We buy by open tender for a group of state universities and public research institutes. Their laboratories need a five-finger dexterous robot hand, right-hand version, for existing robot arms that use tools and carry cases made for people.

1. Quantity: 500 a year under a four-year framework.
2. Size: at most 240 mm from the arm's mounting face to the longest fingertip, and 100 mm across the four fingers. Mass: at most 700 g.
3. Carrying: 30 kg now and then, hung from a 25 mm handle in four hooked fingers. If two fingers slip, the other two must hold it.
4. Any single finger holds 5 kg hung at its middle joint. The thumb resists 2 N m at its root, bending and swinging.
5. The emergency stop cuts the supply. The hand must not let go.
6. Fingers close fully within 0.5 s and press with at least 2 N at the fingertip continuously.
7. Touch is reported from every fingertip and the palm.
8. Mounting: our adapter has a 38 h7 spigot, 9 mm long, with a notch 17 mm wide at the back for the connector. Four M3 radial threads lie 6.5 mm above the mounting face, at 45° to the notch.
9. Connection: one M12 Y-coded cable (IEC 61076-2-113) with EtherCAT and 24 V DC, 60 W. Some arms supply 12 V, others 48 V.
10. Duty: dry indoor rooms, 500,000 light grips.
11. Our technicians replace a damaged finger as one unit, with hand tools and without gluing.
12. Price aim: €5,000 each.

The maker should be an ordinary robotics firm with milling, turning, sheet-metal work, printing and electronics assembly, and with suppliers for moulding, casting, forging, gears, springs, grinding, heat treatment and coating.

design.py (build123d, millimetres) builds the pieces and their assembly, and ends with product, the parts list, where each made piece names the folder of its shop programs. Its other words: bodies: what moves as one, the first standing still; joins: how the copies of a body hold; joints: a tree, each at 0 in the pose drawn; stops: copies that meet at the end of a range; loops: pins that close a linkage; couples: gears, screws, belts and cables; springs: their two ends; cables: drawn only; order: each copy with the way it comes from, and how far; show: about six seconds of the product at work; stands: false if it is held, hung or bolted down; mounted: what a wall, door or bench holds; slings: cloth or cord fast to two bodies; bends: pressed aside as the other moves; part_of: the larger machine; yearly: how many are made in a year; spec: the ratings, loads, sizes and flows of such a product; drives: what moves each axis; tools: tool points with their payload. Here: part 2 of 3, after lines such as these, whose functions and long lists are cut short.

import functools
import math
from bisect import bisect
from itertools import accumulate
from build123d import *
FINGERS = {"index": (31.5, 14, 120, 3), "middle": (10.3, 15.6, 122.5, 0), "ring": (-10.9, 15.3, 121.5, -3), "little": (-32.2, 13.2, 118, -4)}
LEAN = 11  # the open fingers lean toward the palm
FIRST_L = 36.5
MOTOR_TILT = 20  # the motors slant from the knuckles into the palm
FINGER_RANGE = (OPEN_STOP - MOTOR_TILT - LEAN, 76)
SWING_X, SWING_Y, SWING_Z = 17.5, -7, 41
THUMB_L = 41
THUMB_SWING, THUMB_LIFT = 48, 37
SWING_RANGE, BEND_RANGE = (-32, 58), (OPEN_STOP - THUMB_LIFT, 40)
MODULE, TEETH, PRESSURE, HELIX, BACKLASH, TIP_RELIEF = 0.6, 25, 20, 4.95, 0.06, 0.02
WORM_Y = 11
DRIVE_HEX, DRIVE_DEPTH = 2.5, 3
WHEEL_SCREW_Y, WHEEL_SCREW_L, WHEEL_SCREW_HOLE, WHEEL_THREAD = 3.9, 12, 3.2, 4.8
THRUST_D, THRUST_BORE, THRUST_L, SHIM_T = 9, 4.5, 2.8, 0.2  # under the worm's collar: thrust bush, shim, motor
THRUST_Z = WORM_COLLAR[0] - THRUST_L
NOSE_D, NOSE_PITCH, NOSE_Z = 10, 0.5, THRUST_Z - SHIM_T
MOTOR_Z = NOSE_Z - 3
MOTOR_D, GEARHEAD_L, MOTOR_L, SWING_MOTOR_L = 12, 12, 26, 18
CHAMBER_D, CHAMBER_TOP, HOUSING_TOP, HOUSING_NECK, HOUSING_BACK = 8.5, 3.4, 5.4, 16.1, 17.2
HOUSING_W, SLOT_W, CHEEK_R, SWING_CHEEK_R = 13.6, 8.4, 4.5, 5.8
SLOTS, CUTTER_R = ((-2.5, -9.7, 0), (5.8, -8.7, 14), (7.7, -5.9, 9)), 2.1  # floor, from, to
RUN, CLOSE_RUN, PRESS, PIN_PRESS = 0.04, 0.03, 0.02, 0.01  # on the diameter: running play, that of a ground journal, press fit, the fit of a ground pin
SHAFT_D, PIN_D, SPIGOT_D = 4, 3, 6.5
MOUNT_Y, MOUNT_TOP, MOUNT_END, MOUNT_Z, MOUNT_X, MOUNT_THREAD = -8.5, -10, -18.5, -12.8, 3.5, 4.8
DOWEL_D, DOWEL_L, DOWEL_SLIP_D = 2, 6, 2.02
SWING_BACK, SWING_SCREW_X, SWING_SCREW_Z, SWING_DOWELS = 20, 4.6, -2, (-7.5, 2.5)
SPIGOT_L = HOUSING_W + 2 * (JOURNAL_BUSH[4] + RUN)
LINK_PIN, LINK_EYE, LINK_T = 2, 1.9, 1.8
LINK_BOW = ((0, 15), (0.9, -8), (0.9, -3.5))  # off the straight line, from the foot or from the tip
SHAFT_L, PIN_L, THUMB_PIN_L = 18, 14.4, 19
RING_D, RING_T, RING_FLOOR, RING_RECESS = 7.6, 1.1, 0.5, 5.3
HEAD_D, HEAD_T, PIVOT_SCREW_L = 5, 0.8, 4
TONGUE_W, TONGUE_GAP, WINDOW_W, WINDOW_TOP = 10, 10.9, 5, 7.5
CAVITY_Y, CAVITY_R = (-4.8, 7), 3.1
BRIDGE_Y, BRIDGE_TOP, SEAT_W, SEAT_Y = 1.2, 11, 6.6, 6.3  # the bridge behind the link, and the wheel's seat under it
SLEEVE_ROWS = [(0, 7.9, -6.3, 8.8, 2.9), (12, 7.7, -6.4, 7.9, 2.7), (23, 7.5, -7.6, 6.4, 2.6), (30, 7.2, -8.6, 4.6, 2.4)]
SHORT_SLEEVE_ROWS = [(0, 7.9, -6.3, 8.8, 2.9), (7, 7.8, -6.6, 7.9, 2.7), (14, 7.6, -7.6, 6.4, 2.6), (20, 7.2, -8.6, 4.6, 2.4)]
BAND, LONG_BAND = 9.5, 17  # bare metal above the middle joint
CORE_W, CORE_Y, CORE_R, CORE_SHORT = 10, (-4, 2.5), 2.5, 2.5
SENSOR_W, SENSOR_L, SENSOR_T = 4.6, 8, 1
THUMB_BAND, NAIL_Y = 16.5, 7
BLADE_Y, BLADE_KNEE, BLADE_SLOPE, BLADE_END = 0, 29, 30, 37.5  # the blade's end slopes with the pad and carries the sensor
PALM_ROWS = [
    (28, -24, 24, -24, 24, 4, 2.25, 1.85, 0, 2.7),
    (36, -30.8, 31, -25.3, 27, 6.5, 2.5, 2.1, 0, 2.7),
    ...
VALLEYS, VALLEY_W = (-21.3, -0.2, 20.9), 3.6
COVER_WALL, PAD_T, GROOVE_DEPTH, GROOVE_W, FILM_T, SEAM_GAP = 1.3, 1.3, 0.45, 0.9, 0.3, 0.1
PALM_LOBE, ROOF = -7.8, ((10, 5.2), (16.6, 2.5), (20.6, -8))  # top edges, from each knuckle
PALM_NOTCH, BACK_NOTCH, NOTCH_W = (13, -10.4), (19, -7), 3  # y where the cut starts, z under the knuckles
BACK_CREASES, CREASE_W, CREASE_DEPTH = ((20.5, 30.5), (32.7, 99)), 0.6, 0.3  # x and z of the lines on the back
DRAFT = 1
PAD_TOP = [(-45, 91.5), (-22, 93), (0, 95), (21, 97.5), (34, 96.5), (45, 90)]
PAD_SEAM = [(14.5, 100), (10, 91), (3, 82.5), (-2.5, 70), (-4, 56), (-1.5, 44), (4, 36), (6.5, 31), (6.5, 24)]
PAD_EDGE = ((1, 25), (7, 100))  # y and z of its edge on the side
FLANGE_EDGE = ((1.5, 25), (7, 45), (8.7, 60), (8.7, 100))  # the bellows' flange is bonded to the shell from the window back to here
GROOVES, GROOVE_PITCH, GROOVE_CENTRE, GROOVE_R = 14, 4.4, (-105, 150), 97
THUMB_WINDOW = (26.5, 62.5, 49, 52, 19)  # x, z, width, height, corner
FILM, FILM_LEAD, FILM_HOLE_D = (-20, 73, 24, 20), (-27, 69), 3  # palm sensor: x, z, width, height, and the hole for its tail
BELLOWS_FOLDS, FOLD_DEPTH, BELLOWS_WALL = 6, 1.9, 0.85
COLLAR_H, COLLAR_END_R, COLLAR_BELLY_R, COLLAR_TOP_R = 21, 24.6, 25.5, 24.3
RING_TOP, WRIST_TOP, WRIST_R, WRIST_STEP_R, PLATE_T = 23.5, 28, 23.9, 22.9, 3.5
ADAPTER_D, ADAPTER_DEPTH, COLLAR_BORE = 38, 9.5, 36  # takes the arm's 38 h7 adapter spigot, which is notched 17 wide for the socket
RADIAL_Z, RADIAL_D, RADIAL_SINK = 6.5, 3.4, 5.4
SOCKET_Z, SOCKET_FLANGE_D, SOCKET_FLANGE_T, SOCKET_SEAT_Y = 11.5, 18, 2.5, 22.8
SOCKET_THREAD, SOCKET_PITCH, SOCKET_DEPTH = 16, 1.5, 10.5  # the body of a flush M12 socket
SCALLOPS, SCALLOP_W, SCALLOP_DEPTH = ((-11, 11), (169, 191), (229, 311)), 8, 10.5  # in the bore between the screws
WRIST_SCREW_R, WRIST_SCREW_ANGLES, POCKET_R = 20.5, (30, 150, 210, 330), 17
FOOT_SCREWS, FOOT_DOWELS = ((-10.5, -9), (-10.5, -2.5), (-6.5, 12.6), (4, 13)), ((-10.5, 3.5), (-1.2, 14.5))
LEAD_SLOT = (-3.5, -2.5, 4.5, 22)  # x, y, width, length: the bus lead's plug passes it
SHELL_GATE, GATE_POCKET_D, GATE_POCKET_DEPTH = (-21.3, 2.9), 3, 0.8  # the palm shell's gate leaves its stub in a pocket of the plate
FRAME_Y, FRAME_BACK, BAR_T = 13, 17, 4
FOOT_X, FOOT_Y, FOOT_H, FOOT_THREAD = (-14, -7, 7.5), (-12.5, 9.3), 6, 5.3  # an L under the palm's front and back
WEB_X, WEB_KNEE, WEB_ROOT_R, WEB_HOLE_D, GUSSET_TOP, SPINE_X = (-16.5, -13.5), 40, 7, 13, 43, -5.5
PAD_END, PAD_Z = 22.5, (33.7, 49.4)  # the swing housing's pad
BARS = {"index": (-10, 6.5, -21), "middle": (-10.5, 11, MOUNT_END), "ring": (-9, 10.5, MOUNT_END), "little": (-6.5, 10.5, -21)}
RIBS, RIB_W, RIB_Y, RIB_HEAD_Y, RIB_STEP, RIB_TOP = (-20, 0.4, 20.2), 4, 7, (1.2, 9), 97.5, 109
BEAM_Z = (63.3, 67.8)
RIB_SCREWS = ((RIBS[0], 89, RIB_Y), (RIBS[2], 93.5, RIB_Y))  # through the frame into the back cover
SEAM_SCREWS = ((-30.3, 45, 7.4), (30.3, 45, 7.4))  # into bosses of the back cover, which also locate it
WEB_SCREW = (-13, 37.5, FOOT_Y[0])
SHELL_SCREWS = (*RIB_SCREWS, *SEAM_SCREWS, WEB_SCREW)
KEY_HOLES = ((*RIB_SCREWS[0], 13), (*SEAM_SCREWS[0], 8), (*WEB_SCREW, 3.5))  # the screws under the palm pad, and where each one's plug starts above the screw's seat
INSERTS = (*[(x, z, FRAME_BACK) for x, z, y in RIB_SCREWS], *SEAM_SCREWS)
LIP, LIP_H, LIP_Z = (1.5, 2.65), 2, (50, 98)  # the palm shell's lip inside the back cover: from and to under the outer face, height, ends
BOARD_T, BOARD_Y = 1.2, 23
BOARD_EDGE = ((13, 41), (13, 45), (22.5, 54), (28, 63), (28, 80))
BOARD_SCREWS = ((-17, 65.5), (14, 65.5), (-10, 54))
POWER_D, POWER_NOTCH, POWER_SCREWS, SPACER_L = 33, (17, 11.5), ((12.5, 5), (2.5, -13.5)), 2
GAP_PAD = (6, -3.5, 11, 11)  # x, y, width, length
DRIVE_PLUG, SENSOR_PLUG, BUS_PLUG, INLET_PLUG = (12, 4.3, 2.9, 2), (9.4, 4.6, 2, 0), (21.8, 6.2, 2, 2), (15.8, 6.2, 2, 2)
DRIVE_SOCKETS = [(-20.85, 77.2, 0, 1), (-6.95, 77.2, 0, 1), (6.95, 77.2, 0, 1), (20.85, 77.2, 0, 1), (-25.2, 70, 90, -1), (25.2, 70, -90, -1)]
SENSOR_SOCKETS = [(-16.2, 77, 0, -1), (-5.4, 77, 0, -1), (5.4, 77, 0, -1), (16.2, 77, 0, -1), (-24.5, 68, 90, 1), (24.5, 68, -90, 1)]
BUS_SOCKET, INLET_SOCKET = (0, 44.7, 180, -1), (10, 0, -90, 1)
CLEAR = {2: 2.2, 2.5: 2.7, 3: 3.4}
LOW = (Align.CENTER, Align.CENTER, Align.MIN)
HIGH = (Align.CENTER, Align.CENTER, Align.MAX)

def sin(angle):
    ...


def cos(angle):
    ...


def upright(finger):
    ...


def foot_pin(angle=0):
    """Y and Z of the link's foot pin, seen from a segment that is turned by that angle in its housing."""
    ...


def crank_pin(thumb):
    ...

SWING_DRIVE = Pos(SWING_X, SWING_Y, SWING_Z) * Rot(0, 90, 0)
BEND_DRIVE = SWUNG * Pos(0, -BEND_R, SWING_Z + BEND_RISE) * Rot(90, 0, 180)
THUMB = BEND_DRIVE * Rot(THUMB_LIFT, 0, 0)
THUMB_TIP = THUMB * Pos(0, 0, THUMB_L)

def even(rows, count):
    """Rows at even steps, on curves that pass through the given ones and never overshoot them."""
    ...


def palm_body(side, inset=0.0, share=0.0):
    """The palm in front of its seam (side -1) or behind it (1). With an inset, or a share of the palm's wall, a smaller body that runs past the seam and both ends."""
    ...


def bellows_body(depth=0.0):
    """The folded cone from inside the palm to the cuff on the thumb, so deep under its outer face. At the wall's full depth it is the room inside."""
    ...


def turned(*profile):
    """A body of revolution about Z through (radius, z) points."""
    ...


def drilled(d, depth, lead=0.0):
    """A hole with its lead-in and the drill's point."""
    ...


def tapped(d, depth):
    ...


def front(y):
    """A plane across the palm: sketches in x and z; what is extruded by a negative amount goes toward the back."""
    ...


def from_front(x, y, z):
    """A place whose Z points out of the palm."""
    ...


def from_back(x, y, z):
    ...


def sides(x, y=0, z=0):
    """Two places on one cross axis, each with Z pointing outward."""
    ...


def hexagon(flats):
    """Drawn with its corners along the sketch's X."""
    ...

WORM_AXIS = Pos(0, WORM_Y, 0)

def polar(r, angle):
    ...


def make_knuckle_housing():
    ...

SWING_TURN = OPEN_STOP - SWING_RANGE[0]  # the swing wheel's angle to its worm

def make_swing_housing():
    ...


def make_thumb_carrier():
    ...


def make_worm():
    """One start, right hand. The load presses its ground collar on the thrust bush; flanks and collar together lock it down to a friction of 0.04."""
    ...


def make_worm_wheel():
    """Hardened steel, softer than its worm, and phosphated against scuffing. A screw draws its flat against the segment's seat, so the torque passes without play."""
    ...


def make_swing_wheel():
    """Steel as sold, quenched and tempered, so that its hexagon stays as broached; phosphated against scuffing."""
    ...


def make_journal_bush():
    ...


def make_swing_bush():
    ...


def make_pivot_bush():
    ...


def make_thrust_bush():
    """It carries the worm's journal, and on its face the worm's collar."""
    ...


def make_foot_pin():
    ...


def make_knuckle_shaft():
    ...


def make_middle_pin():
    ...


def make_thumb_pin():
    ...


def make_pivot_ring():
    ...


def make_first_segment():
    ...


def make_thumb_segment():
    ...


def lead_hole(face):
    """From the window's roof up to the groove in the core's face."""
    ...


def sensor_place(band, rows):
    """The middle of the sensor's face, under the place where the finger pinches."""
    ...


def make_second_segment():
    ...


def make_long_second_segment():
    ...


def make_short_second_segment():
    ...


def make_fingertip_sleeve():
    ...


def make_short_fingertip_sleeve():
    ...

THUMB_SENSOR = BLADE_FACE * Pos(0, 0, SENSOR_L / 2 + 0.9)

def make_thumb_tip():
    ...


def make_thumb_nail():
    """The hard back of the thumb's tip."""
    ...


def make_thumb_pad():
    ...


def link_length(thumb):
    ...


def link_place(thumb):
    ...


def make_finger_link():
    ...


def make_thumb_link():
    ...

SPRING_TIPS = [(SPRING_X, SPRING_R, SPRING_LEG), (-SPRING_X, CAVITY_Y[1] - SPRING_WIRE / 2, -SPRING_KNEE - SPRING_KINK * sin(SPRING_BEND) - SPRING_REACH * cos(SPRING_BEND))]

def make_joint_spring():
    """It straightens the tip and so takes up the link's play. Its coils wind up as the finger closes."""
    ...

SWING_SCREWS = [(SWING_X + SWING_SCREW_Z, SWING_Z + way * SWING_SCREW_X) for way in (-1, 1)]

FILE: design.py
FRAME_DOWELS = [(SWING_X + z, SWING_Z) for z in SWING_DOWELS]
FOOT_TOP, FRAME_TAP_DEPTH = WRIST_TOP + FOOT_H, 5.5
WEB_HOLE = sides(-WEB_X[0], SWING_Y + WORM_Y, SWING_Z)[1]


def make_palm_frame():
    left, right, pad, root = RIBS[0] - RIB_W / 2, RIBS[2] + RIB_W / 2, PAD_Z, (RIB_Y, BEAM_Z[0] - 3)
    left_edge = [(left, BEAM_Z[1]), (left, BEAM_Z[0]), (WEB_X[0], BEAM_Z[0] - 10), (WEB_X[0], FOOT_TOP - 1), (FOOT_X[0], WRIST_TOP)]
    with BuildPart() as frame:
        # The foot's front arm, the web that stands on it, the cross beam and three ribs between the motors
        with BuildSketch(front(FRAME_BACK)) as outline:
            Polygon((FOOT_X[1], WRIST_TOP), (FOOT_X[1], FOOT_TOP), (WEB_X[1], GUSSET_TOP), (WEB_X[1], BEAM_Z[0]), (right, BEAM_Z[0]), (right, BEAM_Z[1]), *left_edge, align=None)
            with Locations(*[(x, BEAM_Z[1]) for x in RIBS]):
                Rectangle(RIB_W, RIB_TOP - BEAM_Z[1], align=(Align.CENTER, Align.MIN))
            fillet([v for v in outline.vertices() if abs(v.Y - BEAM_Z[1]) < 0.01 and left + 1 < v.X < right - 1], CUTTER_R)
            fillet([v for v in outline.vertices() if WEB_X[0] - 0.01 < v.X < WEB_X[1] + 0.01 and FOOT_TOP < v.Y < BEAM_Z[1]], CAVITY_R)
        extrude(amount=FRAME_BACK - FOOT_Y[0])
        with BuildSketch(Plane.YZ) as outline:
            Polygon((FRAME_BACK, WRIST_TOP), (FRAME_BACK, RIB_STEP), (RIB_HEAD_Y[1], RIB_TOP), (RIB_HEAD_Y[0], RIB_TOP), (RIB_HEAD_Y[0], RIB_STEP), (RIB_Y, RIB_STEP), root,
                    (FOOT_Y[0], WEB_KNEE), (FOOT_Y[0], WRIST_TOP), align=None)
            fillet([v for v in outline.vertices() if math.dist((v.X, v.Y), root) < 0.01], WEB_ROOT_R)
        extrude(amount=40, both=True, mode=Mode.INTERSECT)
        # The back wall with the swing housing's pad; the thumb motor's tail sweeps through the bay above it
        with BuildSketch(front(FRAME_BACK)) as outline:
            Polygon((FOOT_X[0], WRIST_TOP), (FOOT_X[2], WRIST_TOP), (FOOT_X[2], pad[0]), (SWING_X, pad[0]), (PAD_END, pad[0] + 5), (PAD_END, pad[1]), (SPINE_X, pad[1]), (SPINE_X, BEAM_Z[0]),
                    (0, BEAM_Z[0]), (0, BEAM_Z[1]), (FOOT_X[0], BEAM_Z[1]), align=None)
            fillet([v for v in outline.vertices() if abs(v.X - SPINE_X) < 0.01 or math.dist((v.X, v.Y), (FOOT_X[2], pad[0])) < 0.01], CUTTER_R)
        extrude(amount=FRAME_BACK - FRAME_Y)
        with Locations((FOOT_X[0], FOOT_Y[1], WRIST_TOP)):
            Box(FOOT_X[2] - FOOT_X[0], FRAME_BACK - FOOT_Y[1], FOOT_H, align=Align.MIN)
        # A seat for each knuckle housing: the inner two from rib to rib, the outer two overhanging
        for finger, (x0, x1, end) in BARS.items():
            with Locations(upright(finger) * Pos(x0, MOUNT_Y - BAR_T, end)):
                Box(x1 - x0, BAR_T, MOUNT_TOP - end, align=Align.MIN)
            for dx, d, lead in ((-MOUNT_X, CLEAR[2.5], 0), (0, DOWEL_SLIP_D, 0.2), (MOUNT_X, CLEAR[2.5], 0)):
                with Locations(upright(finger) * from_back(dx, MOUNT_Y, MOUNT_Z)):
                    add(drilled(d, BAR_T, lead), mode=Mode.SUBTRACT)
        with Locations(*[from_back(x, FRAME_BACK, z) for x, z in BOARD_SCREWS]):
            Cylinder(2.1, BOARD_Y - FRAME_BACK, align=LOW)
        # Holes
        with Locations(*[from_back(x, BOARD_Y, z) for x, z in BOARD_SCREWS], from_front(WEB_SCREW[0], WEB_SCREW[2], WEB_SCREW[1])):
            add(tapped(2, FRAME_TAP_DEPTH), mode=Mode.SUBTRACT)
        for d, places in ((CLEAR[2], RIB_SCREWS), (CLEAR[2.5], SWING_SCREWS), (DOWEL_SLIP_D, FRAME_DOWELS)):
            with Locations(*[from_back(x, FRAME_BACK, z) for x, z, *_ in places]):
                add(drilled(d, FRAME_BACK - RIB_Y), mode=Mode.SUBTRACT)
        with Locations(WEB_HOLE):
            add(drilled(WEB_HOLE_D, FOOT_X[1] - WEB_X[0]), mode=Mode.SUBTRACT)
        with Locations(*[Pos(x, y, WRIST_TOP) * Rot(180, 0, 0) for x, y in FOOT_SCREWS]):
            add(tapped(3, FOOT_THREAD), mode=Mode.SUBTRACT)
        with Locations(*[Pos(x, y, WRIST_TOP) * Rot(180, 0, 0) for x, y in FOOT_DOWELS]):
            add(drilled(DOWEL_D, DOWEL_L / 2, 0.2), mode=Mode.SUBTRACT)
    return frame.part


WRIST_SCREWS = [polar(WRIST_SCREW_R, a) for a in WRIST_SCREW_ANGLES]
PLATE_Z, PILOT_Z, WRIST_HEAD_Z = WRIST_TOP - PLATE_T, COLLAR_H - 1.2, WRIST_TOP - 2.8


def scallops():
    with BuildSketch() as arcs:
        for start, end in SCALLOPS:
            SlotArc(Edge.make_circle(COLLAR_BORE / 2, start_angle=start, end_angle=end), SCALLOP_W)
    return arcs.sketch


def make_wrist_plate():
    pilot = (COLLAR_BORE - RUN) / 2
    with BuildPart() as plate:
        add(turned((pilot - 0.4, PILOT_Z), (pilot, PILOT_Z + 0.4), (pilot, COLLAR_H), (WRIST_STEP_R - RUN, COLLAR_H), (WRIST_STEP_R - RUN, RING_TOP), (WRIST_R, RING_TOP),
                   (WRIST_R, WRIST_TOP - 0.3), (WRIST_R - 0.3, WRIST_TOP)))
        with Locations((0, 0, PLATE_Z)):
            Cylinder(POCKET_R, PLATE_Z, align=HIGH, mode=Mode.SUBTRACT)
        extrude(scallops(), amount=PLATE_Z, mode=Mode.SUBTRACT)
        with Locations(*[(x, y, WRIST_TOP) for x, y in WRIST_SCREWS]):
            CounterBoreHole(CLEAR[2.5] / 2, 2.5, WRIST_TOP - WRIST_HEAD_Z)
        for d, lead, places in ((CLEAR[3], 0, FOOT_SCREWS), (DOWEL_SLIP_D, 0.2, FOOT_DOWELS), (2, 0, POWER_SCREWS)):
            with Locations(*[(x, y, WRIST_TOP) for x, y in places]):
                add(drilled(d, PLATE_T, lead), mode=Mode.SUBTRACT)
        with Locations((*SHELL_GATE, WRIST_TOP)):
            Hole(GATE_POCKET_D / 2, GATE_POCKET_DEPTH)
        with BuildSketch(Plane.XY.offset(WRIST_TOP)):
            with Locations(LEAD_SLOT[:2]):
                SlotOverall(LEAD_SLOT[3], LEAD_SLOT[2], rotation=90)
        extrude(amount=-PLATE_T, mode=Mode.SUBTRACT)
    return plate.part


def make_wrist_ring():
    with BuildPart() as ring:
        add(turned((COLLAR_TOP_R, COLLAR_H), (WRIST_R, RING_TOP - 0.3), (WRIST_R - 0.3, RING_TOP)))
        with Locations((0, 0, RING_TOP)):
            Hole(WRIST_STEP_R)
    return ring.part


RADIAL_HOLES = [Rot(0, 0, 45 + 90 * k) * Pos(COLLAR_BELLY_R, 0, RADIAL_Z) * Rot(0, 90, 0) for k in range(4)]
COLLAR_ARC, WRIST_THREAD = ((COLLAR_END_R, 0.6), (COLLAR_BELLY_R, COLLAR_H / 2 - 0.5), (COLLAR_TOP_R, COLLAR_H)), 6.6


def make_wrist_collar():
    with BuildPart() as collar:
        with BuildSketch(Plane.XZ):
            with BuildLine():
                ThreePointArc(*COLLAR_ARC)
                Polyline((COLLAR_TOP_R, COLLAR_H), (COLLAR_BORE / 2 + 0.4, COLLAR_H), (COLLAR_BORE / 2, COLLAR_H - 0.4), (COLLAR_BORE / 2, ADAPTER_DEPTH), (ADAPTER_D / 2, ADAPTER_DEPTH),
                         (ADAPTER_D / 2, 0.6), (ADAPTER_D / 2 + 0.6, 0), (COLLAR_END_R - 0.6, 0), (COLLAR_END_R, 0.6))
            make_face()
        revolve(axis=Axis.Z)
        extrude(Pos(0, 0, COLLAR_H) * scallops(), amount=-SCALLOP_DEPTH, mode=Mode.SUBTRACT)
        with Locations(*RADIAL_HOLES):
            add(drilled(RADIAL_D, 8, (RADIAL_SINK - RADIAL_D) / 2), mode=Mode.SUBTRACT)
        # The socket's seat runs out at the collar's top
        with BuildSketch(front(SOCKET_SEAT_Y)):
            with Locations((0, SOCKET_Z + COLLAR_H / 2)):
                SlotCenterToCenter(COLLAR_H, SOCKET_FLANGE_D + 0.4, rotation=90)
        extrude(amount=-5, mode=Mode.SUBTRACT)
        with Locations(from_back(0, SOCKET_SEAT_Y, SOCKET_Z)):
            Cylinder(SOCKET_THREAD / 2, 10, align=HIGH, mode=Mode.SUBTRACT)
        with Locations(*[(x, y, COLLAR_H) for x, y in WRIST_SCREWS]):
            add(tapped(2.5, WRIST_THREAD), mode=Mode.SUBTRACT)
    return collar.part


# Shells and rubber

def through(sketch, y0=-50, y1=50):
    """A sketch in x and z, drawn through the palm."""
    with BuildPart() as prism:
        extrude(front(y0) * sketch, amount=y0 - y1)
    return prism.part


def rubber_area(part=0, margin=0.0):
    """Seen from the palm: all that is under rubber, or its part left (-1) or right (1) of the seam."""
    with BuildSketch() as area:
        with BuildLine():
            top = Spline([(x, z - 2 * margin) for x, z in PAD_TOP])
            Polyline(top @ 1, (PAD_TOP[-1][0], PAD_SEAM[-1][1] + 3.5 * margin), (PAD_TOP[0][0], PAD_SEAM[-1][1] + 3.5 * margin), top @ 0)
        make_face()
        if part:
            with BuildLine():
                seam = Spline([(x + part * (SEAM_GAP + margin), z) for x, z in PAD_SEAM])
                Polyline(seam @ 1, (part * 60, PAD_SEAM[-1][1]), (part * 60, PAD_SEAM[0][1]), seam @ 0)
            make_face(mode=Mode.INTERSECT)
    return area.sketch


def rubber_zone(area, margin=0.0, edge=PAD_EDGE):
    """That area, as far round the sides as the rubber reaches."""
    with BuildPart() as zone:
        with BuildSketch(Plane.YZ):
            line = [(edge[0][0], 20), *edge, (edge[-1][0], 105)]
            Polygon(*[(y - margin, z) for y, z in line], (-45, 105), (-45, 20), align=None)
        extrude(amount=70, both=True)
        add(through(area), mode=Mode.INTERSECT)
    return zone.part


def film_area():
    with BuildSketch() as area:
        with Locations(FILM[:2]):
            RectangleRounded(*FILM[2:], 3)
    return area.sketch


def lobes():
    """From the little finger on: each knuckle's place, and the valleys on both its sides."""
    edges = [-50, *VALLEYS, 50]
    return zip(sorted(FINGERS.values()), edges, edges[1:])


def above_palm():
    """What is cut off above the palm shell: a lobe for each finger, drafted from the seam."""
    outline = [*[(e, z + PALM_LOBE - (e - x) * sin(fan)) for (x, y, z, fan), *pair in lobes() for e in pair], (50, 140), (-50, 140)]
    return Solid.extrude(Face(Wire.make_polygon([(x, 20, z + 0.2) for x, z in outline])), Vector(0, -cos(DRAFT), -sin(DRAFT)) * 60)


def below_shell(side):
    """The shells stand on the wrist plate at their seam and draw away from it."""
    with BuildPart() as cut:
        with Locations(Pos(0, PALM_ROWS[0][5], WRIST_TOP + SEAM_GAP / 2) * Rot(side * DRAFT * 0.6, 0, 0)):
            Box(120, 100, 20, align=HIGH)
    return cut.part


def thumb_window():
    x, z, wide, high, corner = THUMB_WINDOW
    with BuildPart() as window:
        with BuildSketch(front(PAD_EDGE[0][0] + 0.8)):
            with Locations((x, z)):
                RectangleRounded(wide, high, corner)
        extrude(amount=40, taper=-DRAFT)
    return window.part


def across_lobes(outline, dy=0.0, dz=0.0):
    """One body from a side outline about each knuckle."""
    first, *rest = [Solid.extrude(Plane.YZ.offset(x0 + dz / 3) * Pos(y + dy, z + dz) * outline.face(), (x1 - x0, 0, 0)) for (x, y, z, fan), x0, x1 in lobes()]
    return first.fuse(*rest)


def above_roof(lower=0.0):
    """The back cover's lobes curve over the knuckle housings."""
    start, middle, end = ROOF
    with BuildSketch() as outline:
        with BuildLine():
            Spline(start, middle, end, tangents=((1, -0.12), (1, -4)))
            Polyline(end, (end[0] + 6, end[1] - 24), (end[0] + 6, 20), (-20, 20), (-20, start[1] + 3.6), start)
        make_face()
    return across_lobes(outline.sketch, -0.9 * lower, -0.9 * lower)


def before_roof():
    """Its sides slope down under the outer fingers' cheeks."""
    low, edge = PALM_LOBE - 0.6, ROOF[0][0] + 0.2
    with BuildSketch() as outline:
        Polygon((-20, low - 0.8), (3, low), (edge, -0.5), (edge, 19), (-20, 19), align=None)
    return across_lobes(outline.sketch, dz=0.1)


def notches(notch, side):
    """A notch between each two lobes."""
    knuckles = sorted(FINGERS.values())
    with BuildPart() as cuts:
        with BuildSketch(*[Plane((v, notch[0], min(a[2], b[2]) + notch[1] + 15), (0, 0, 1), (0, side, 0)) for v, a, b in zip(VALLEYS, knuckles, knuckles[1:])]):
            SlotOverall(30, NOTCH_W)
        extrude(amount=25, taper=-DRAFT)
    return cuts.part


def palm_shell_cuts():
    return [above_palm(), notches(PALM_NOTCH, -1), below_shell(-1), thumb_window()]


BOSS_FLOOR, BOSS_R, WELL_R, INSERT_D, INSERT_L = 2, 2.6, 2.1, 3, 4


def boss(r, length):
    return turned((r, 0), (r + length * sin(DRAFT), length))


def lip(side):
    """The strip that stands on the palm shell's rim at one side."""
    rows, wires = even(PALM_ROWS, 22), []
    for a, row, b in zip(rows, rows[1:], rows[2:]):
        if LIP_Z[0] < row[0] < LIP_Z[1]:
            k, z, seam = 1 if side < 0 else 2, row[0], row[5]
            outer, inner = [row[k] - side * inset * math.hypot(1, (b[k] - a[k]) / (b[0] - a[0])) for inset in LIP]
            wires.append(Wire.make_polygon([(outer, seam - 0.5, z), (outer - side * 0.1, seam + LIP_H, z), (inner + side * 0.05, seam + LIP_H, z), (inner, seam - 0.5, z)]))
    return Solid.make_loft(wires)


def make_palm_shell():
    with BuildPart() as shell:
        add(palm_body(-1))
        add(rubber_zone(rubber_area()) - palm_body(-1, PAD_T), mode=Mode.SUBTRACT)
        add(rubber_zone(rubber_area(1, -SEAM_GAP), edge=FLANGE_EDGE) - palm_body(-1, PAD_T), mode=Mode.SUBTRACT)
        add(palm_body(-1, share=1).cut(*[from_front(x, y, z) * boss(3.4, 25) for x, z, y in SHELL_SCREWS]), mode=Mode.SUBTRACT)
        add([lip(-1), lip(1)])
        for cut in palm_shell_cuts():
            add(cut, mode=Mode.SUBTRACT)
        with Locations(*[from_front(x, y - BOSS_FLOOR, z) for x, z, y in SHELL_SCREWS]):
            add(boss(WELL_R, 25), mode=Mode.SUBTRACT)
            add(drilled(CLEAR[2], BOSS_FLOOR), mode=Mode.SUBTRACT)
        with Locations(*[from_back(x, y, z) for x, z, y in SEAM_SCREWS]):
            add(boss(BOSS_R + SEAM_GAP, 5), mode=Mode.SUBTRACT)
        with Locations(from_front(FILM_LEAD[0], 0, FILM_LEAD[1])):
            Cylinder(FILM_HOLE_D / 2, 25, align=LOW, mode=Mode.SUBTRACT)
    return shell.part

def make_back_cover():
    with BuildPart() as cover:
        add(palm_body(1))
        for cut in (notches(BACK_NOTCH, 1), above_roof(), below_shell(1), before_roof()):
            add(cut, mode=Mode.SUBTRACT)
        with BuildSketch(mode=Mode.PRIVATE) as creases:
            (x0, z0), (x1, z1) = BACK_CREASES
            with Locations((0, z1)):
                Rectangle(2 * x1 + 12, CREASE_W)
            for way in (1, -1):
                Polygon(*[(way * x + dx, z) for (x, z), dx in zip(((x0, z0), (x0, z0), (x1, z1), (x1, z1)), (-CREASE_W / 2, CREASE_W / 2, CREASE_W / 2, -CREASE_W / 2))], align=None)
        with BuildSketch(mode=Mode.PRIVATE) as hem:
            with Locations((0, z0)):
                Rectangle(2 * x1, CREASE_W)
        add(through(creases.sketch, 13) + through(hem.sketch, 0) - palm_body(1, CREASE_DEPTH), mode=Mode.SUBTRACT)
        # Four bosses for the inserts, cored to the wall; two of them reach past the seam
        r = INSERT_D / 2
        bore = lambda length: turned((r, 0), (r, INSERT_L), (r - (length - INSERT_L) * sin(DRAFT), length))
        add(palm_body(1, COVER_WALL).cut(above_roof(COVER_WALL), *[from_back(x, y, z) * (boss(BOSS_R, 18) - bore(18)) for x, z, y in INSERTS]), mode=Mode.SUBTRACT)
        with Locations(*[from_back(x, y, z) for x, z, y in SEAM_SCREWS]):
            add(boss(BOSS_R, 3))
            add(turned((r, 0), (r, INSERT_L)), mode=Mode.SUBTRACT)
    return cover.part


def make_palm_pad():
    with BuildPart() as pad:
        add(palm_body(-1))
        add(rubber_zone(rubber_area(-1)), mode=Mode.INTERSECT)
        add(palm_body(-1, PAD_T), mode=Mode.SUBTRACT)
        add(through(film_area()) & palm_body(-1, PAD_T - FILM_T), mode=Mode.SUBTRACT)
        with BuildSketch(mode=Mode.PRIVATE) as grooves:
            with Locations(GROOVE_CENTRE):
                for k in reversed(range(GROOVES)):
                    Circle(GROOVE_R + k * GROOVE_PITCH + GROOVE_W)
                    Circle(GROOVE_R + k * GROOVE_PITCH, mode=Mode.SUBTRACT)
            add(rubber_area(-1, 2.4), mode=Mode.INTERSECT)
        add(rubber_zone(grooves.sketch, 3) - palm_body(-1, GROOVE_DEPTH), mode=Mode.SUBTRACT)
        # The screws' wells run on through the pad, so that key and screw pass
        with Locations(*[from_front(x, y - BOSS_FLOOR, z) for x, z, y, _ in KEY_HOLES]):
            add(boss(WELL_R, 25), mode=Mode.SUBTRACT)
    return pad.part


def key_plug(x, z, y, start):
    """A cork in the screw's drafted well, flush with the pad."""
    with BuildPart() as cork:
        with Locations(from_front(x, y - BOSS_FLOOR - start, z)):
            add(boss(WELL_R + PRESS / 2 + start * sin(DRAFT), 25 - start))
        add(palm_body(-1), mode=Mode.INTERSECT)
    return cork.part


def make_rib_plug():
    return key_plug(*KEY_HOLES[0])


def make_seam_plug():
    return key_plug(*KEY_HOLES[1])


def make_web_plug():
    return key_plug(*KEY_HOLES[2])


def make_thumb_bellows():
    """Pulled flat, its folds are longer than the way from root to cuff in every pose of the thumb."""
    with BuildPart() as bellows:
        add(palm_body(-1))
        add(rubber_zone(rubber_area(1), edge=FLANGE_EDGE), mode=Mode.INTERSECT)
        add(bellows_body())
        add(palm_body(-1, PAD_T), mode=Mode.SUBTRACT)
        add(bellows_body(BELLOWS_WALL), mode=Mode.SUBTRACT)
        add(THUMB * make_thumb_segment(), mode=Mode.SUBTRACT)
    return bellows.part


# Boards

def make_main_board():
    """Seen from the back of the hand: its X is the hand's -x, its Y the hand's z."""
    with BuildPart() as board:
        with BuildSketch() as outline:
            Polygon(*BOARD_EDGE, *[(-x, y) for x, y in BOARD_EDGE[::-1]], align=None)
            fillet(outline.vertices(), 1)
            with Locations(*[(-x, z) for x, z in BOARD_SCREWS]):
                Circle(CLEAR[2] / 2, mode=Mode.SUBTRACT)
        extrude(amount=BOARD_T)
    return board.part


def make_power_board():
    """Its tall parts hang downward: its X is the hand's -x. The notch passes the socket."""
    with BuildPart() as board:
        with BuildSketch():
            Circle(POWER_D / 2)
            with Locations((0, POWER_NOTCH[1])):
                RectangleRounded(POWER_NOTCH[0], POWER_D, 1.1, align=(Align.CENTER, Align.MIN), mode=Mode.SUBTRACT)
            with Locations(*[(-x, y) for x, y in POWER_SCREWS]):
                Circle(CLEAR[2] / 2, mode=Mode.SUBTRACT)
        extrude(amount=BOARD_T)
    return board.part


# Bought parts

def motor_end(length):
    return MOTOR_Z - GEARHEAD_L - length


def gear_motor(length):
    """Threaded nose, planetary gearhead, and coreless motor with its encoder, in the drive's heights."""
    r, a, end = MOTOR_D / 2, MOTOR_Z - GEARHEAD_L, motor_end(length)
    with BuildPart() as motor:
        add(turned((r - 0.4, end), (r, end + 0.4), (r, a - 0.3), (r - 0.3, a), (r, a + 0.3), (r, MOTOR_Z), (NOSE_D / 2, MOTOR_Z),
                   (NOSE_D / 2, NOSE_Z - 0.6), (THRUST_D / 2, NOSE_Z - 0.3), (THRUST_D / 2, NOSE_Z)))
        with Locations((0, 0, NOSE_Z)):
            Cylinder(PIN_D / 2, 5, align=HIGH, mode=Mode.SUBTRACT)
    return motor.part


def make_gear_motor():
    return gear_motor(MOTOR_L)


def make_swing_motor():
    return gear_motor(SWING_MOTOR_L)


def make_gear_motor_shaft():
    with BuildPart() as shaft:
        add(turned(((PIN_D - RUN) / 2, NOSE_Z - 5), ((PIN_D - RUN) / 2, NOSE_Z)))
        extrude(Pos(0, 0, NOSE_Z) * hexagon(DRIVE_HEX - RUN), amount=DRIVE_DEPTH)
    return shaft.part


def tube(outside, bore, length):
    with BuildPart() as part:
        Cylinder(outside / 2, length, align=LOW)
        Hole(bore / 2)
    return part.part


def make_shim():
    """Its thickness sets the worm's end play."""
    return tube(THRUST_D - 0.1, 5, SHIM_T)


def make_insert():
    with BuildPart() as insert:
        Cylinder(INSERT_D / 2, INSERT_L, align=HIGH)
        Hole(1)
    return insert.part


def make_spacer():
    return tube(4, CLEAR[2], SPACER_L)


def make_gap_pad():
    with BuildPart() as pad:
        Box(*GAP_PAD[2:], SPACER_L, align=LOW)
    return pad.part


def dowel(d, length):
    with BuildPart() as pin:
        Cylinder(d / 2, length, align=LOW)
        chamfer(pin.edges().filter_by(GeomType.CIRCLE), d / 10)
    return pin.part


def screw(d, length, head="cap"):
    wide, high, key = {"cap": {2: (3.8, 2, 1.5), 2.5: (4.5, 2.5, 2), 3: (5.5, 3, 2.5)}, "button": {2.5: (4.7, 1.4, 1.5), 3: (5.7, 1.65, 2)}, "wafer": {2: (HEAD_D, HEAD_T, 1.6)}}[head][d]
    crown = [(wide / 2, 0.2), (wide / 2 - 0.4, 0.7), (wide / 4, high)] if head == "button" else [(wide / 2, high - 0.2), (wide / 2 - 0.2, high)]
    with BuildPart() as part:
        add(turned((d * 0.38, -length), (d / 2, d * 0.12 - length), (d / 2, 0), (wide / 2, 0), *crown))
        extrude(Pos(0, 0, high) * hexagon(key), amount=-0.7 * high, mode=Mode.SUBTRACT)
    return part.part


def make_touch_sensor():
    with BuildPart() as sensor:
        with BuildSketch(front(0)):
            RectangleRounded(SENSOR_W, SENSOR_L, 1.1)
        extrude(amount=-SENSOR_T)
    return sensor.part


def make_palm_sensor():
    with BuildPart() as film:
        add(through(film_area(), y1=0))
        add(palm_body(-1, PAD_T - FILM_T), mode=Mode.INTERSECT)
        add(palm_body(-1, PAD_T), mode=Mode.SUBTRACT)
    return film.part


def socket_place(x, y, turn, side):
    """On its board: Z stands off the board and Y points out of the mouth."""
    return Pos(x, y, BOARD_T * (side > 0)) * Rot(0, 0, turn) * Rot(0, 90 - 90 * side, 0)


def plug(wide, deep, high, out):
    """A low rib on each side keys it."""
    with BuildPart() as part:
        with Locations((0, 0.9 - deep / 2, 0.4)):
            Box(wide - 1.6, deep - 0.9 + out, high - 0.8, align=(Align.CENTER, Align.MIN, Align.MIN))
            Box(wide - 0.8, deep - 0.9 + out, 0.6, align=(Align.CENTER, Align.MIN, Align.MIN))
    return part.part


def board_socket(wide, deep, high, out):
    with BuildPart() as part:
        Box(wide, deep, high, align=LOW)
        add(plug(wide - 2 * PRESS, deep, high, out), mode=Mode.SUBTRACT)
    return part.part


def make_sensor_socket():
    """The sensor's flat tail goes into its slit, and a latch clamps it."""
    wide, deep, high, out = SENSOR_PLUG
    with BuildPart() as socket:
        Box(wide, deep, high, align=LOW)
        with Locations((0, deep / 2, high / 2)):
            Box(2.6, deep, 0.5, mode=Mode.SUBTRACT)
    return socket.part


MATING_D, MATING_DEPTH, CARRIER_D = 12, 9, 8.2  # IEC 61076-2-113, Y-coded: coupling thread M12 x 1, and the contact carrier


def make_socket():
    r, flange = SOCKET_THREAD / 2, SOCKET_FLANGE_D / 2
    with BuildPart() as socket:
        add(turned((r - 1.5, -SOCKET_DEPTH), (r - 1.5, -7), (r, -6.5), (r, 0), (flange, 0), (flange, SOCKET_FLANGE_T - 0.7), (flange - 0.7, SOCKET_FLANGE_T)))
        with BuildSketch(Plane.XY.offset(SOCKET_FLANGE_T)):
            Circle(MATING_D / 2)
            Circle(CARRIER_D / 2, mode=Mode.SUBTRACT)
            with Locations((0, CARRIER_D / 2)):
                Rectangle(1.2, 1.4)
            # Four contacts for power and four for data
            with PolarLocations(2.7, 4, 200, 140, endpoint=True):
                Circle(0.5)
            with PolarLocations(2.5, 4, 25, 130, endpoint=True):
                Circle(0.35)
        extrude(amount=-MATING_DEPTH, mode=Mode.SUBTRACT)
    return socket.part


# Where things stand. The six drives are counted index, middle, ring, little, thumb bend, thumb swing; the five digits likewise.

NAMES = [*FINGERS, "thumb", "swing"]
DRIVES = [*[upright(f) * Rot(-MOTOR_TILT, 0, 0) for f in FINGERS], BEND_DRIVE, SWING_DRIVE]
ANGLES = [MOTOR_TILT + LEAN] * 4 + [THUMB_LIFT, SWING_TURN]
OUTPUTS = [drive * Rot(angle, 0, 0) for drive, angle in zip(DRIVES, ANGLES)]
MOTORS = [drive * WORM_AXIS for drive in DRIVES]
WORMS = [motor * Rot(0, 0, -TEETH * angle) for motor, angle in zip(MOTORS, ANGLES)]
FIRSTS = OUTPUTS[:5]
SECONDS = [first * Pos(0, 0, THUMB_L if k == 4 else FIRST_L) for k, first in enumerate(FIRSTS)]
LINKS = [first * link_place(k == 4) for k, first in enumerate(FIRSTS)]
ALONG_X, UNDER = Rot(0, 90, 0), Rot(180, 0, 0)
BANDS = [BAND, LONG_BAND, BAND, BAND, THUMB_BAND]
SENSORS = [*[sensor_place(band, rows) for band, rows in zip(BANDS, [SLEEVE_ROWS] * 3 + [SHORT_SLEEVE_ROWS])], THUMB_SENSOR]
RINGS = [*[first * side for first in FIRSTS for side in sides(SHAFT_L / 2)],
         *[second * side for k, second in enumerate(SECONDS) for side in sides((THUMB_PIN_L if k == 4 else PIN_L) / 2)],
         OUTPUTS[5] * sides(SPIGOT_L / 2)[0]]
CHEEKS = [drive * side for drive in DRIVES for side in sides(HOUSING_W / 2)]
POWER_Z = PLATE_Z - SPACER_L
MAIN_BOARD, POWER_BOARD = Pos(0, BOARD_Y, 0) * Rot(0, 0, 180) * Rot(90, 0, 0), Pos(0, 0, POWER_Z) * Rot(0, 180, 0)
DRIVE_PLUGS = [MAIN_BOARD * socket_place(*socket) for socket in DRIVE_SOCKETS]
SENSOR_PLUGS = [MAIN_BOARD * socket_place(*socket) for socket in SENSOR_SOCKETS]
BUS, INLET = MAIN_BOARD * socket_place(*BUS_SOCKET), POWER_BOARD * socket_place(*INLET_SOCKET)

if __name__ == "__main__":
    housing, worm, wheel, journal, thrust = make_knuckle_housing(), make_worm(), make_worm_wheel(), make_journal_bush(), make_thrust_bush()
    motor, motor_shaft, shim, foot = make_gear_motor(), make_gear_motor_shaft(), make_shim(), make_foot_pin()
    first, second, rubber, bar, shaft = make_first_segment(), make_second_segment(), make_fingertip_sleeve(), make_finger_link(), make_knuckle_shaft()
    pin, ring, bush, spring, sensor = make_middle_pin(), make_pivot_ring(), make_pivot_bush(), make_joint_spring(), make_touch_sensor()
    crank, locator, insert, spacer = dowel(LINK_PIN, TONGUE_W), dowel(DOWEL_D, DOWEL_L), make_insert(), make_spacer()
    pivot_screw, mount_screw, foot_screw, wheel_screw = screw(2, PIVOT_SCREW_L, "wafer"), screw(2.5, 8, "button"), screw(3, 8, "button"), screw(3, WHEEL_SCREW_L)
    drive_socket, drive_plug, sensor_socket = board_socket(*DRIVE_PLUG), plug(*DRIVE_PLUG), make_sensor_socket()
    m2x6, m2x16, m25x10 = screw(2, 6), screw(2, 16), screw(2.5, 10)
    assembly = Compound(children=[
        Pos() * make_wrist_collar(),  # Wrist collar-1
        Pos() * make_wrist_ring(),  # Wrist ring-1
        Pos() * make_wrist_plate(),  # Wrist plate-1
        Pos() * make_palm_frame(),  # Palm frame-1
        Pos() * make_palm_shell(),  # Palm shell-1
        Pos() * make_back_cover(),  # Back cover-1
        Pos() * make_palm_pad(),  # Palm pad-1
        Pos() * make_rib_plug(),  # Rib plug-1
        Pos() * make_seam_plug(),  # Seam plug-1
        Pos() * make_web_plug(),  # Web plug-1
        Pos() * make_thumb_bellows(),  # Thumb bellows-1
        Pos() * make_palm_sensor(),  # Palm sensor-1
        *[drive * housing for drive in DRIVES[:4]],  # Knuckle housing
        BEND_DRIVE * make_thumb_carrier(),  # Thumb carrier-1
        SWING_DRIVE * make_swing_housing(),  # Swing housing-1
        *[place * motor for place in MOTORS[:5]],  # Gear motor
        MOTORS[5] * make_swing_motor(),  # Swing motor-1
        *[place * motor_shaft for place in WORMS[:5]],  # Gear motor shaft
        WORMS[5] * motor_shaft,  # Swing motor shaft-1
        *[place * worm for place in WORMS],  # Worm
        *[place * Pos(0, 0, NOSE_Z) * shim for place in MOTORS],  # Shim
        *[place * Pos(0, 0, THRUST_Z) * thrust for place in MOTORS],  # Thrust bush
        *[place * ALONG_X * wheel for place in FIRSTS],  # Worm wheel
        OUTPUTS[5] * ALONG_X * make_swing_wheel(),  # Swing wheel-1
        *[place * Pos(0, WHEEL_SCREW_Y, BRIDGE_TOP) * wheel_screw for place in FIRSTS],  # Wheel screw
        *[place * journal for place in CHEEKS[:-1]],  # Journal bush
        CHEEKS[-1] * make_swing_bush(),  # Swing bush-1
        *[place * ALONG_X * shaft for place in FIRSTS],  # Knuckle shaft
        *[place * first for place in FIRSTS[:4]],  # First segment
        SECONDS[0] * second,  # Second segment-1
        SECONDS[1] * make_long_second_segment(),  # Long second segment-1
        SECONDS[2] * second,  # Second segment-2
        SECONDS[3] * make_short_second_segment(),  # Short second segment-1
        *[place * Pos(0, 0, band) * rubber for place, band in zip(SECONDS[:3], BANDS)],  # Fingertip sleeve
        SECONDS[3] * Pos(0, 0, BAND) * make_short_fingertip_sleeve(),  # Short fingertip sleeve-1
        *[place * bar for place in LINKS[:4]],  # Finger link
        *[place * ALONG_X * pin for place in SECONDS[:4]],  # Middle pin
        THUMB * make_thumb_segment(),  # Thumb segment-1
        THUMB_TIP * make_thumb_tip(),  # Thumb tip-1
        THUMB_TIP * make_thumb_nail(),  # Thumb nail-1
        THUMB_TIP * make_thumb_pad(),  # Thumb pad-1
        LINKS[4] * make_thumb_link(),  # Thumb link-1
        THUMB_TIP * ALONG_X * make_thumb_pin(),  # Thumb pin-1
        *[place * sides(HOUSING_W / 2)[0] * foot for place in LINKS],  # Foot pin
        *[place * Pos(-TONGUE_W / 2, *crank_pin(k == 4)) * ALONG_X * crank for k, place in enumerate(SECONDS)],  # Crank pin
        *[place * spring for place in SECONDS],  # Joint spring
        *[place * side * bush for place in SECONDS for side in sides(TONGUE_W / 2)],  # Pivot bush
        *[place * Pos(0, 0, CHAMBER_TOP) * UNDER * bush for place in MOTORS],  # Pivot bush
        *[place * seat * sensor for place, seat in zip(SECONDS, SENSORS)],  # Touch sensor
        *[place * ring for place in RINGS],  # Pivot ring
        *[place * Pos(0, 0, RING_FLOOR) * pivot_screw for place in RINGS],  # Pivot screw
        *[upright(f) * from_front(x, MOUNT_Y - BAR_T, MOUNT_Z) * mount_screw for f in FINGERS for x in (-MOUNT_X, MOUNT_X)],  # Mount screw
        *[from_back(x, FRAME_BACK, z) * mount_screw for x, z in SWING_SCREWS],  # Mount screw
        *[upright(f) * from_front(0, MOUNT_Y + DOWEL_L / 2, MOUNT_Z) * locator for f in FINGERS],  # Dowel
        *[from_front(x, FRAME_Y + DOWEL_L / 2, z) * locator for x, z in FRAME_DOWELS],  # Dowel
        *[Pos(x, y, WRIST_TOP - DOWEL_L / 2) * locator for x, y in FOOT_DOWELS],  # Dowel
        *[Pos(x, y, WRIST_HEAD_Z) * m25x10 for x, y in WRIST_SCREWS],  # Wrist screw
        *[Pos(x, y, PLATE_Z) * UNDER * foot_screw for x, y in FOOT_SCREWS],  # Foot screw
        *[from_back(x, BOARD_Y + BOARD_T, z) * m2x6 for x, z in BOARD_SCREWS],  # Screw M2x6
        *[Pos(x, y, POWER_Z - BOARD_T) * UNDER * m2x6 for x, y in POWER_SCREWS],  # Screw M2x6
        *[from_front(x, y - BOSS_FLOOR, z) * m2x6 for x, z, y in (WEB_SCREW, *SEAM_SCREWS)],  # Screw M2x6
        *[from_front(x, y - BOSS_FLOOR, z) * m2x16 for x, z, y in RIB_SCREWS],  # Screw M2x16
        *[from_front(x, y, z) * insert for x, z, y in INSERTS],  # Insert
        MAIN_BOARD * make_main_board(),  # Main board-1
        POWER_BOARD * make_power_board(),  # Power board-1
        *[place * drive_socket for place in DRIVE_PLUGS],  # Drive socket
        *[place * drive_plug for place in DRIVE_PLUGS],  # Drive plug
        *[place * sensor_socket for place in SENSOR_PLUGS],  # Sensor socket
        BUS * board_socket(*BUS_PLUG),  # Bus socket-1
        BUS * plug(*BUS_PLUG),  # Bus plug-1
        INLET * board_socket(*INLET_PLUG),  # Inlet socket-1
        INLET * plug(*INLET_PLUG),  # Inlet plug-1
        *[Pos(x, y, POWER_Z) * spacer for x, y in POWER_SCREWS],  # Spacer
        Pos(*GAP_PAD[:2], POWER_Z) * make_gap_pad(),  # Gap pad-1
        from_back(0, SOCKET_SEAT_Y, SOCKET_Z) * make_socket(),  # Socket-1
    ])


def at(place, *point):
    return [round(v, 3) for v in (place * Pos(*point)).position]


def way(place, *direction):
    return [round(v, 5) for v in (place * Pos(*direction)).position - place.position]


def copies(name, *numbers):
    return [f"{name}-{n}" for n in numbers]


def pair(name, k):
    return copies(name, 2 * k + 1, 2 * k + 2)


def put(names, direction=None, travel=20):
    return {"put": [names] if isinstance(names, str) else names, **({"from": direction, "travel": travel} if direction else {})}


def from_both_sides(names, place, travel=10):
    return [put(name, way(place, side, 0, 0), travel) for name, side in zip(names, (1, -1))]


def soldered(kind, places):
    return [put(f"{kind} socket-{n}", way(place, 0, 0, 1), 6) for n, place in enumerate(places, 1)]


def plugged(kind, places):
    return [put(f"{kind} plug-{n}", way(place, 0, 1, 0), 6) for n, place in enumerate(places, 1)]


HOUSINGS = [*copies("Knuckle housing", 1, 2, 3, 4), "Thumb carrier-1", "Swing housing-1"]
GEAR_MOTORS = [*[[f"Gear motor-{n}", f"Gear motor shaft-{n}"] for n in range(1, 6)], ["Swing motor-1", "Swing motor shaft-1"]]
WHEELS = [*copies("Worm wheel", 1, 2, 3, 4, 5), "Swing wheel-1"]
JOURNALS = [*[pair("Journal bush", k) for k in range(5)], ["Journal bush-11", "Swing bush-1"]]
SEGMENTS = [*copies("First segment", 1, 2, 3, 4), "Thumb segment-1"]
TIPS = ["Second segment-1", "Long second segment-1", "Second segment-2", "Short second segment-1", "Thumb tip-1"]
RUBBERS = [*copies("Fingertip sleeve", 1, 2, 3), "Short fingertip sleeve-1", "Thumb pad-1"]
COUPLERS = [*copies("Finger link", 1, 2, 3, 4), "Thumb link-1"]
PINS = [*copies("Middle pin", 1, 2, 3, 4), "Thumb pin-1"]
KEY_PLUGS = ["Rib plug-1", "Seam plug-1", "Web plug-1"]
BASES = ["palm"] * 4 + ["carrier", "palm"]
RANGES = [FINGER_RANGE] * 4 + [BEND_RANGE, SWING_RANGE]
FRONT, BACK, UP, DOWN = [0, -1, 0], [0, 1, 0], [0, 0, 1], [0, 0, -1]

bodies = {"palm": ["Palm frame-1"],
          "carrier": ["Thumb carrier-1", "Gear motor-5", "Shim-5", "Thrust bush-5", "Pivot bush-15", "Foot pin-5", *JOURNALS[4], "Swing wheel-1", "Pivot ring-21", "Pivot screw-21"]}
joints = [{"name": "swing", "type": "hinge", "on": "palm", "moves": "carrier", "at": at(SWING_DRIVE, 0, 0, 0), "axis": DOWN, "range": SWING_RANGE}]
stops = [{"joint": "swing", "at": end, "between": ["Thumb carrier-1", "Swing housing-1"]} for end in SWING_RANGE]
joins, loops, couples, drives, springs, modules = [], [], [], [], [], []
for k, name in enumerate(NAMES):
    n, drive, worm_bush = k + 1, DRIVES[k], f"Pivot bush-{k + 11}"
    down, across = way(drive, 0, 0, -1), way(drive, 1, 0, 0)
    bodies[f"{name} worm"] = [f"Worm-{n}", GEAR_MOTORS[k][1]]
    # The thrust bush is set in retaining compound, and the motor's nose is screwed home behind it with threadlocker
    joins += [*[[bush, HOUSINGS[k], "press"] for bush in (worm_bush, *JOURNALS[k])], [f"Thrust bush-{n}", HOUSINGS[k], "glue"], [GEAR_MOTORS[k][0], HOUSINGS[k], "glue"]]
    steps = [put(HOUSINGS[k]), *from_both_sides(JOURNALS[k], drive), put(worm_bush, down, 30), put(f"Worm-{n}", down, 30), put(f"Thrust bush-{n}", down, 20), put(WHEELS[k], way(drive, 0, -1, 0), 20)]
    if k < 5:
        first, second, thumb = FIRSTS[k], SECONDS[k], k == 4
        bodies[f"{name} first"] = [SEGMENTS[k], WHEELS[k], f"Wheel screw-{n}", f"Knuckle shaft-{n}", PINS[k], f"Joint spring-{n}",
                                   *pair("Pivot ring", k), *pair("Pivot screw", k), *pair("Pivot ring", k + 5), *pair("Pivot screw", k + 5)]
        bodies[f"{name} tip"] = [TIPS[k], RUBBERS[k], f"Touch sensor-{n}", f"Crank pin-{n}", *pair("Pivot bush", k), *["Thumb nail-1"] * thumb]
        bodies[f"{name} link"] = [COUPLERS[k]]
        joints += [{"name": name, "type": "hinge", "on": BASES[k], "moves": f"{name} first", "at": at(first, 0, 0, 0), "axis": across, "range": RANGES[k]},
                   {"name": f"{name} tip", "type": "hinge", "on": f"{name} first", "moves": f"{name} tip", "at": at(second, 0, 0, 0), "axis": across},
                   {"name": f"{name} link", "type": "hinge", "on": BASES[k], "moves": f"{name} link", "at": at(LINKS[k], 0, 0, 0), "axis": across}]
        stops.append({"joint": name, "at": RANGES[k][0], "between": [SEGMENTS[k], HOUSINGS[k]]})
        loops.append({"between": [f"{name} link", f"{name} tip"], "at": at(second, 0, *crank_pin(thumb)), "axis": across})
        # The motor drives both ways; the spring only keeps link and teeth on one flank
        springs.append({"copy": f"Joint spring-{n}", "from": [f"{name} tip", at(second, *SPRING_TIPS[0])], "to": [f"{name} first", at(second, *SPRING_TIPS[1])]})
        # Crank pins and dowels are m6 in holes reamed H7, pushed in with retaining compound
        joins += [[f"Foot pin-{n}", HOUSINGS[k], "press"], [f"Crank pin-{n}", TIPS[k], "press"], *[[bush, TIPS[k], "press"] for bush in pair("Pivot bush", k)],
                  [f"Touch sensor-{n}", TIPS[k], "glue"]]
        # Fingertip sleeve, short fingertip sleeve and thumb pad are glued all over their cores with neutral-cure RTV silicone adhesive, on a silane primer
        joins.append([RUBBERS[k], TIPS[k], "glue"])
        tip = [put(TIPS[k]), *from_both_sides(pair("Pivot bush", k), second), put(f"Touch sensor-{n}", way(second * SENSORS[k], 0, -1, 0), 10), put(RUBBERS[k], way(second, 0, -thumb, not thumb), 40),
               *[put("Thumb nail-1", way(second, 0, 1, 0), 10)] * thumb, put(COUPLERS[k], way(LINKS[k], 0, 0, -1), 15), put(f"Crank pin-{n}", across, 16),
               put(f"Joint spring-{n}", way(second, 0, -1, 0), 20)]
        steps += [put(f"Shim-{n}", down), put(GEAR_MOTORS[k], down), put(SEGMENTS[k], way(first, 0, 0, 1), 25), put(f"Knuckle shaft-{n}", across, 22), put(f"Wheel screw-{n}", way(first, 0, 0, 1), 45),
                  {"group": f"{name} tip", "steps": tip}, put(f"@{name} tip", way(LINKS[k], 0, 0, 1), 60), put(PINS[k], across, 22), put(f"Foot pin-{n}", across, 20),
                  *[step for piece in ("Pivot ring", "Pivot screw") for j, place in ((k, first), (k + 5, second)) for step in from_both_sides(pair(piece, j), place)]]
    if k != 4:
        dowels = copies("Dowel", 5, 6) if k == 5 else [f"Dowel-{n}"]
        joins += [[d, HOUSINGS[k], "press"] for d in dowels]
        steps.append(put(dowels, BACK if k == 5 else FRONT, 10))
    joints.append({"name": f"{name} worm", "type": "hinge", "on": BASES[k], "moves": f"{name} worm", "at": at(MOTORS[k], 0, 0, 0), "axis": way(drive, 0, 0, 1)})
    couples.append({"follows": f"{name} worm", "drive": name, "ratio": -TEETH, "between": [f"Worm-{n}", WHEELS[k]]})
    # The long motor gives 2.2 mN m an ampere and 39,000 rpm unloaded, the swing's short one half that torque: 1 A rated and 3 A peak, through 25:1 at 80% and the worm's 25:1 at 33%.
    drives.append({"joint": name, "by": GEAR_MOTORS[k], "rated": 0.36 if k < 5 else 0.18, "peak": 1.09 if k < 5 else 0.54, "speed": 360})
    modules.append({"group": name, "steps": steps})

joins += [["Thumb nail-1", "Thumb tip-1", "glue"], ["Swing wheel-1", "Thumb carrier-1", "press"], *[[d, "Palm frame-1", "press"] for d in copies("Dowel", 7, 8)],
          *[[i, "Back cover-1", "press"] for i in copies("Insert", 1, 2, 3, 4)],  # knurled and set in hot
          *[[f"{kind} socket-{n}", "Main board-1", "solder"] for kind in ("Drive", "Sensor") for n in range(1, 7)], ["Bus socket-1", "Main board-1", "solder"], ["Inlet socket-1", "Power board-1", "solder"],
          # The drive plugs hold by friction, the bus and inlet plugs by a latch
          *[[f"{kind} plug-{n + 1}", f"{kind} socket-{n + 1}", "press"] for kind, count in (("Drive", 6), ("Bus", 1), ("Inlet", 1)) for n in range(count)],
          ["Gap pad-1", "Power board-1", "glue"],
          *[[cork, piece, "press"] for cork in KEY_PLUGS for piece in ("Palm shell-1", "Palm pad-1")],
          # The pad lies on adhesive tape; the bellows is bonded at its flange and at its cuff
          ["Palm sensor-1", "Palm shell-1", "glue"], ["Palm pad-1", "Palm shell-1", "glue"], ["Thumb bellows-1", "Palm shell-1", "glue"], ["Thumb bellows-1", "Thumb segment-1", "glue"]]

# Screws go in with threadlocker, but the five that hold the shells go in dry, as it cracks PC-ABS; worms, wheels and bushes are greased with an extreme-pressure grease, and each drive is run in.
# Each sensor's tail is threaded through its digit and latched in its own socket before the main board is screwed down; the palm sensor's, before the back cover goes on.
# The bus lead is soldered to the power board, and its plug goes up through the wrist plate's slot; the socket's pigtail is plugged in before that board is raised.
order = [
    put("Palm frame-1"), put(copies("Dowel", 7, 8), DOWN),
    {"group": "thumb unit", "steps": [modules[5], put("@swing"), modules[4], put("@thumb", UP), put("Pivot ring-21", DOWN), put("Pivot screw-21", DOWN)]},
    put("@thumb unit", FRONT, 45), put(copies("Mount screw", 9, 10), BACK), put("Shim-6", [-1, 0, 0], 35), put(GEAR_MOTORS[5], [-1, 0, 0], 40),
    *[step for k, f in enumerate(FINGERS) for step in (modules[k], put(f"@{f}", BACK, 40), put(pair("Mount screw", k), FRONT))],
    {"group": "main board", "steps": [put("Main board-1"), *soldered("Drive", DRIVE_PLUGS), *soldered("Sensor", SENSOR_PLUGS), *soldered("Bus", [BUS])]},
    put("@main board", BACK), put(copies("Screw M2x6", 1, 2, 3), BACK), *plugged("Drive", DRIVE_PLUGS),
    {"group": "wrist", "steps": [put("Wrist collar-1"), put("Wrist ring-1", UP), put("Wrist plate-1", UP), put(copies("Wrist screw", 1, 2, 3, 4), UP)]},
    put("@wrist", DOWN), put(copies("Foot screw", 1, 2, 3, 4), DOWN, 35), put("Socket-1", BACK), put(copies("Spacer", 1, 2), DOWN, 30),
    {"group": "power board", "steps": [put("Power board-1"), put("Gap pad-1", UP), *soldered("Inlet", [INLET]), *plugged("Inlet", [INLET])]},
    put("@power board", DOWN, 30), put(copies("Screw M2x6", 4, 5), DOWN, 30), *plugged("Bus", [BUS]),
    {"group": "front", "steps": [put("Palm shell-1"), put("Palm sensor-1", FRONT)]},
    {"put": ["@front"], "path": [[0, -1, 0], [1.4, -6, 0], [0.2, -2.5, 0], [3.7, -4.5, 0], [0.7, -4.5, 0], [5.5, -4.5, 1], [46.5, -33, 46]]}, put("Screw M2x6-6", FRONT, 40),
    {"group": "back", "steps": [put("Back cover-1"), put(copies("Insert", 1, 2, 3, 4), FRONT)]},
    put("@back", BACK, 35), put([*copies("Screw M2x16", 1, 2), *copies("Screw M2x6", 7, 8)], FRONT, 40),
    put("Palm pad-1", FRONT, 35), put(KEY_PLUGS, FRONT), put("Thumb bellows-1", way(THUMB, 0, 0, 1), 100),
]

# Electrics. The socket brings 12 to 48 V (2.5 A at 24 V) and EtherCAT; the host's emergency stop cuts that supply, and the worms then hold the grip.
# Rail 9 V, 6 A and 9 A peak: power board (fuse, surge diode, reverse-blocking transistor, synchronous converter), through the bus lead to the main board's six drivers.
# The converter also takes back what a braking motor returns, and a clamp diode guards the rail. The controller reads supply and rail, and keeps the socket under 5 A.
# Drivers bear 5 A and measure the phase currents. A phase has two plug pins of 1 A: a motor's rated 1 A lasts, its peak of 3 A is 2.1 A rms for a second.
# Rail 3.3 V, 0.4 A: main board's converter, for the controller, the EtherCAT chip with its EEPROM, six encoders and six touch sensors.
# Drive plugs 1 to 6 (index to little finger, thumb bend, thumb swing) each carry one motor's phases and its encoder's SSI clock and data.
# The encoders count the motors' turns. The controller stores the counts when the supply falls, and the locked worms keep them true; a new hand is homed at low current on its stops.
# Sensor sockets 1 to 6 (five fingertips, palm) each have their own I2C branch from a multiplexer, and their own supply resistor. No brakes, no fan.
RIBBON, FLEX, HAND = 0.6, 0.3, Pos()
SLACK_Y, THUMB_SLACK_Y, SLACK_Z, SLACK_R = 8.4, 9.4, 1.9, 2.2  # a tail's slack bow in the tongue's slot
SLACK_DROP, THUMB_SAG, THUMB_SAG_Z = -27, 2.5, 26.5  # its bows under a knuckle's seat and behind the thumb's link


def via(body, place, point, direction):
    return [body, at(place, *point), way(place, *Vector(direction).normalized())]


def into_plug(place, kind, x=0):
    wide, deep, high, out = kind
    return via("palm", place, (x, deep / 2 + out, high / 2), (0, -1, 0))


def palm_way(*stations):
    return [via("palm", HAND, *station) for station in stations]

def down_the_digit(k):
    """From the sensor behind the spring and round the crank's eye, taped to the link's lower back, and round its foot: clear of teeth and coils.
    It winds round both eyes as the digit closes, so it lies in slack bows on each side of the tape."""
    name, thumb, eye = NAMES[k], k == 4, LINK_EYE + FLEX
    y, length, skin = lead_hole(BLADE_Y if thumb else CORE_Y[0]).position.Y, link_length(thumb), (LINK_T + FLEX) / 2 + 0.05
    start, slack = (SENSORS[k] * Pos(0, 0.7, -SENSOR_L / 2)).position, THUMB_SLACK_Y if thumb else SLACK_Y
    return [*[via(f"{name} tip", SECONDS[k], *station) for station in (
                (start, DOWN), ((0, y, BANDS[k] + 4), DOWN), ((0, y, WINDOW_TOP + 0.5), DOWN), ((0, 2.6, 2.6), (0, 1, -0.9)),
                ((0, slack - SLACK_R, SLACK_Z), BACK), ((0, slack, SLACK_Z - SLACK_R), DOWN))],
            *[via(f"{name} link", LINKS[k], *station) for station in (
                ((0, eye, length), DOWN), ((0, LINK_BOW[1][0] + skin, length + LINK_BOW[1][1] + 1), DOWN), *[((0, skin + THUMB_SAG, THUMB_SAG_Z), DOWN)] * thumb,
                ((0, skin, LINK_BOW[0][1] - 1), DOWN), ((0, skin, 5), DOWN), ((0, eye, 0), DOWN), ((0, *polar(eye, -60)), (0, *polar(1, -150))))],
            via(BASES[k], DRIVES[k], (0, foot_pin()[0] - 0.8, foot_pin()[1] - eye - 0.8), (0, -1, -0.4))]


def cable(d, finish, *through):
    return {"d": d, "finish": finish, "through": list(through)}


cables, SKIN, BOARD_TOP = [], MOTOR_D / 2 + RIBBON / 2, BOARD_EDGE[-1][1]
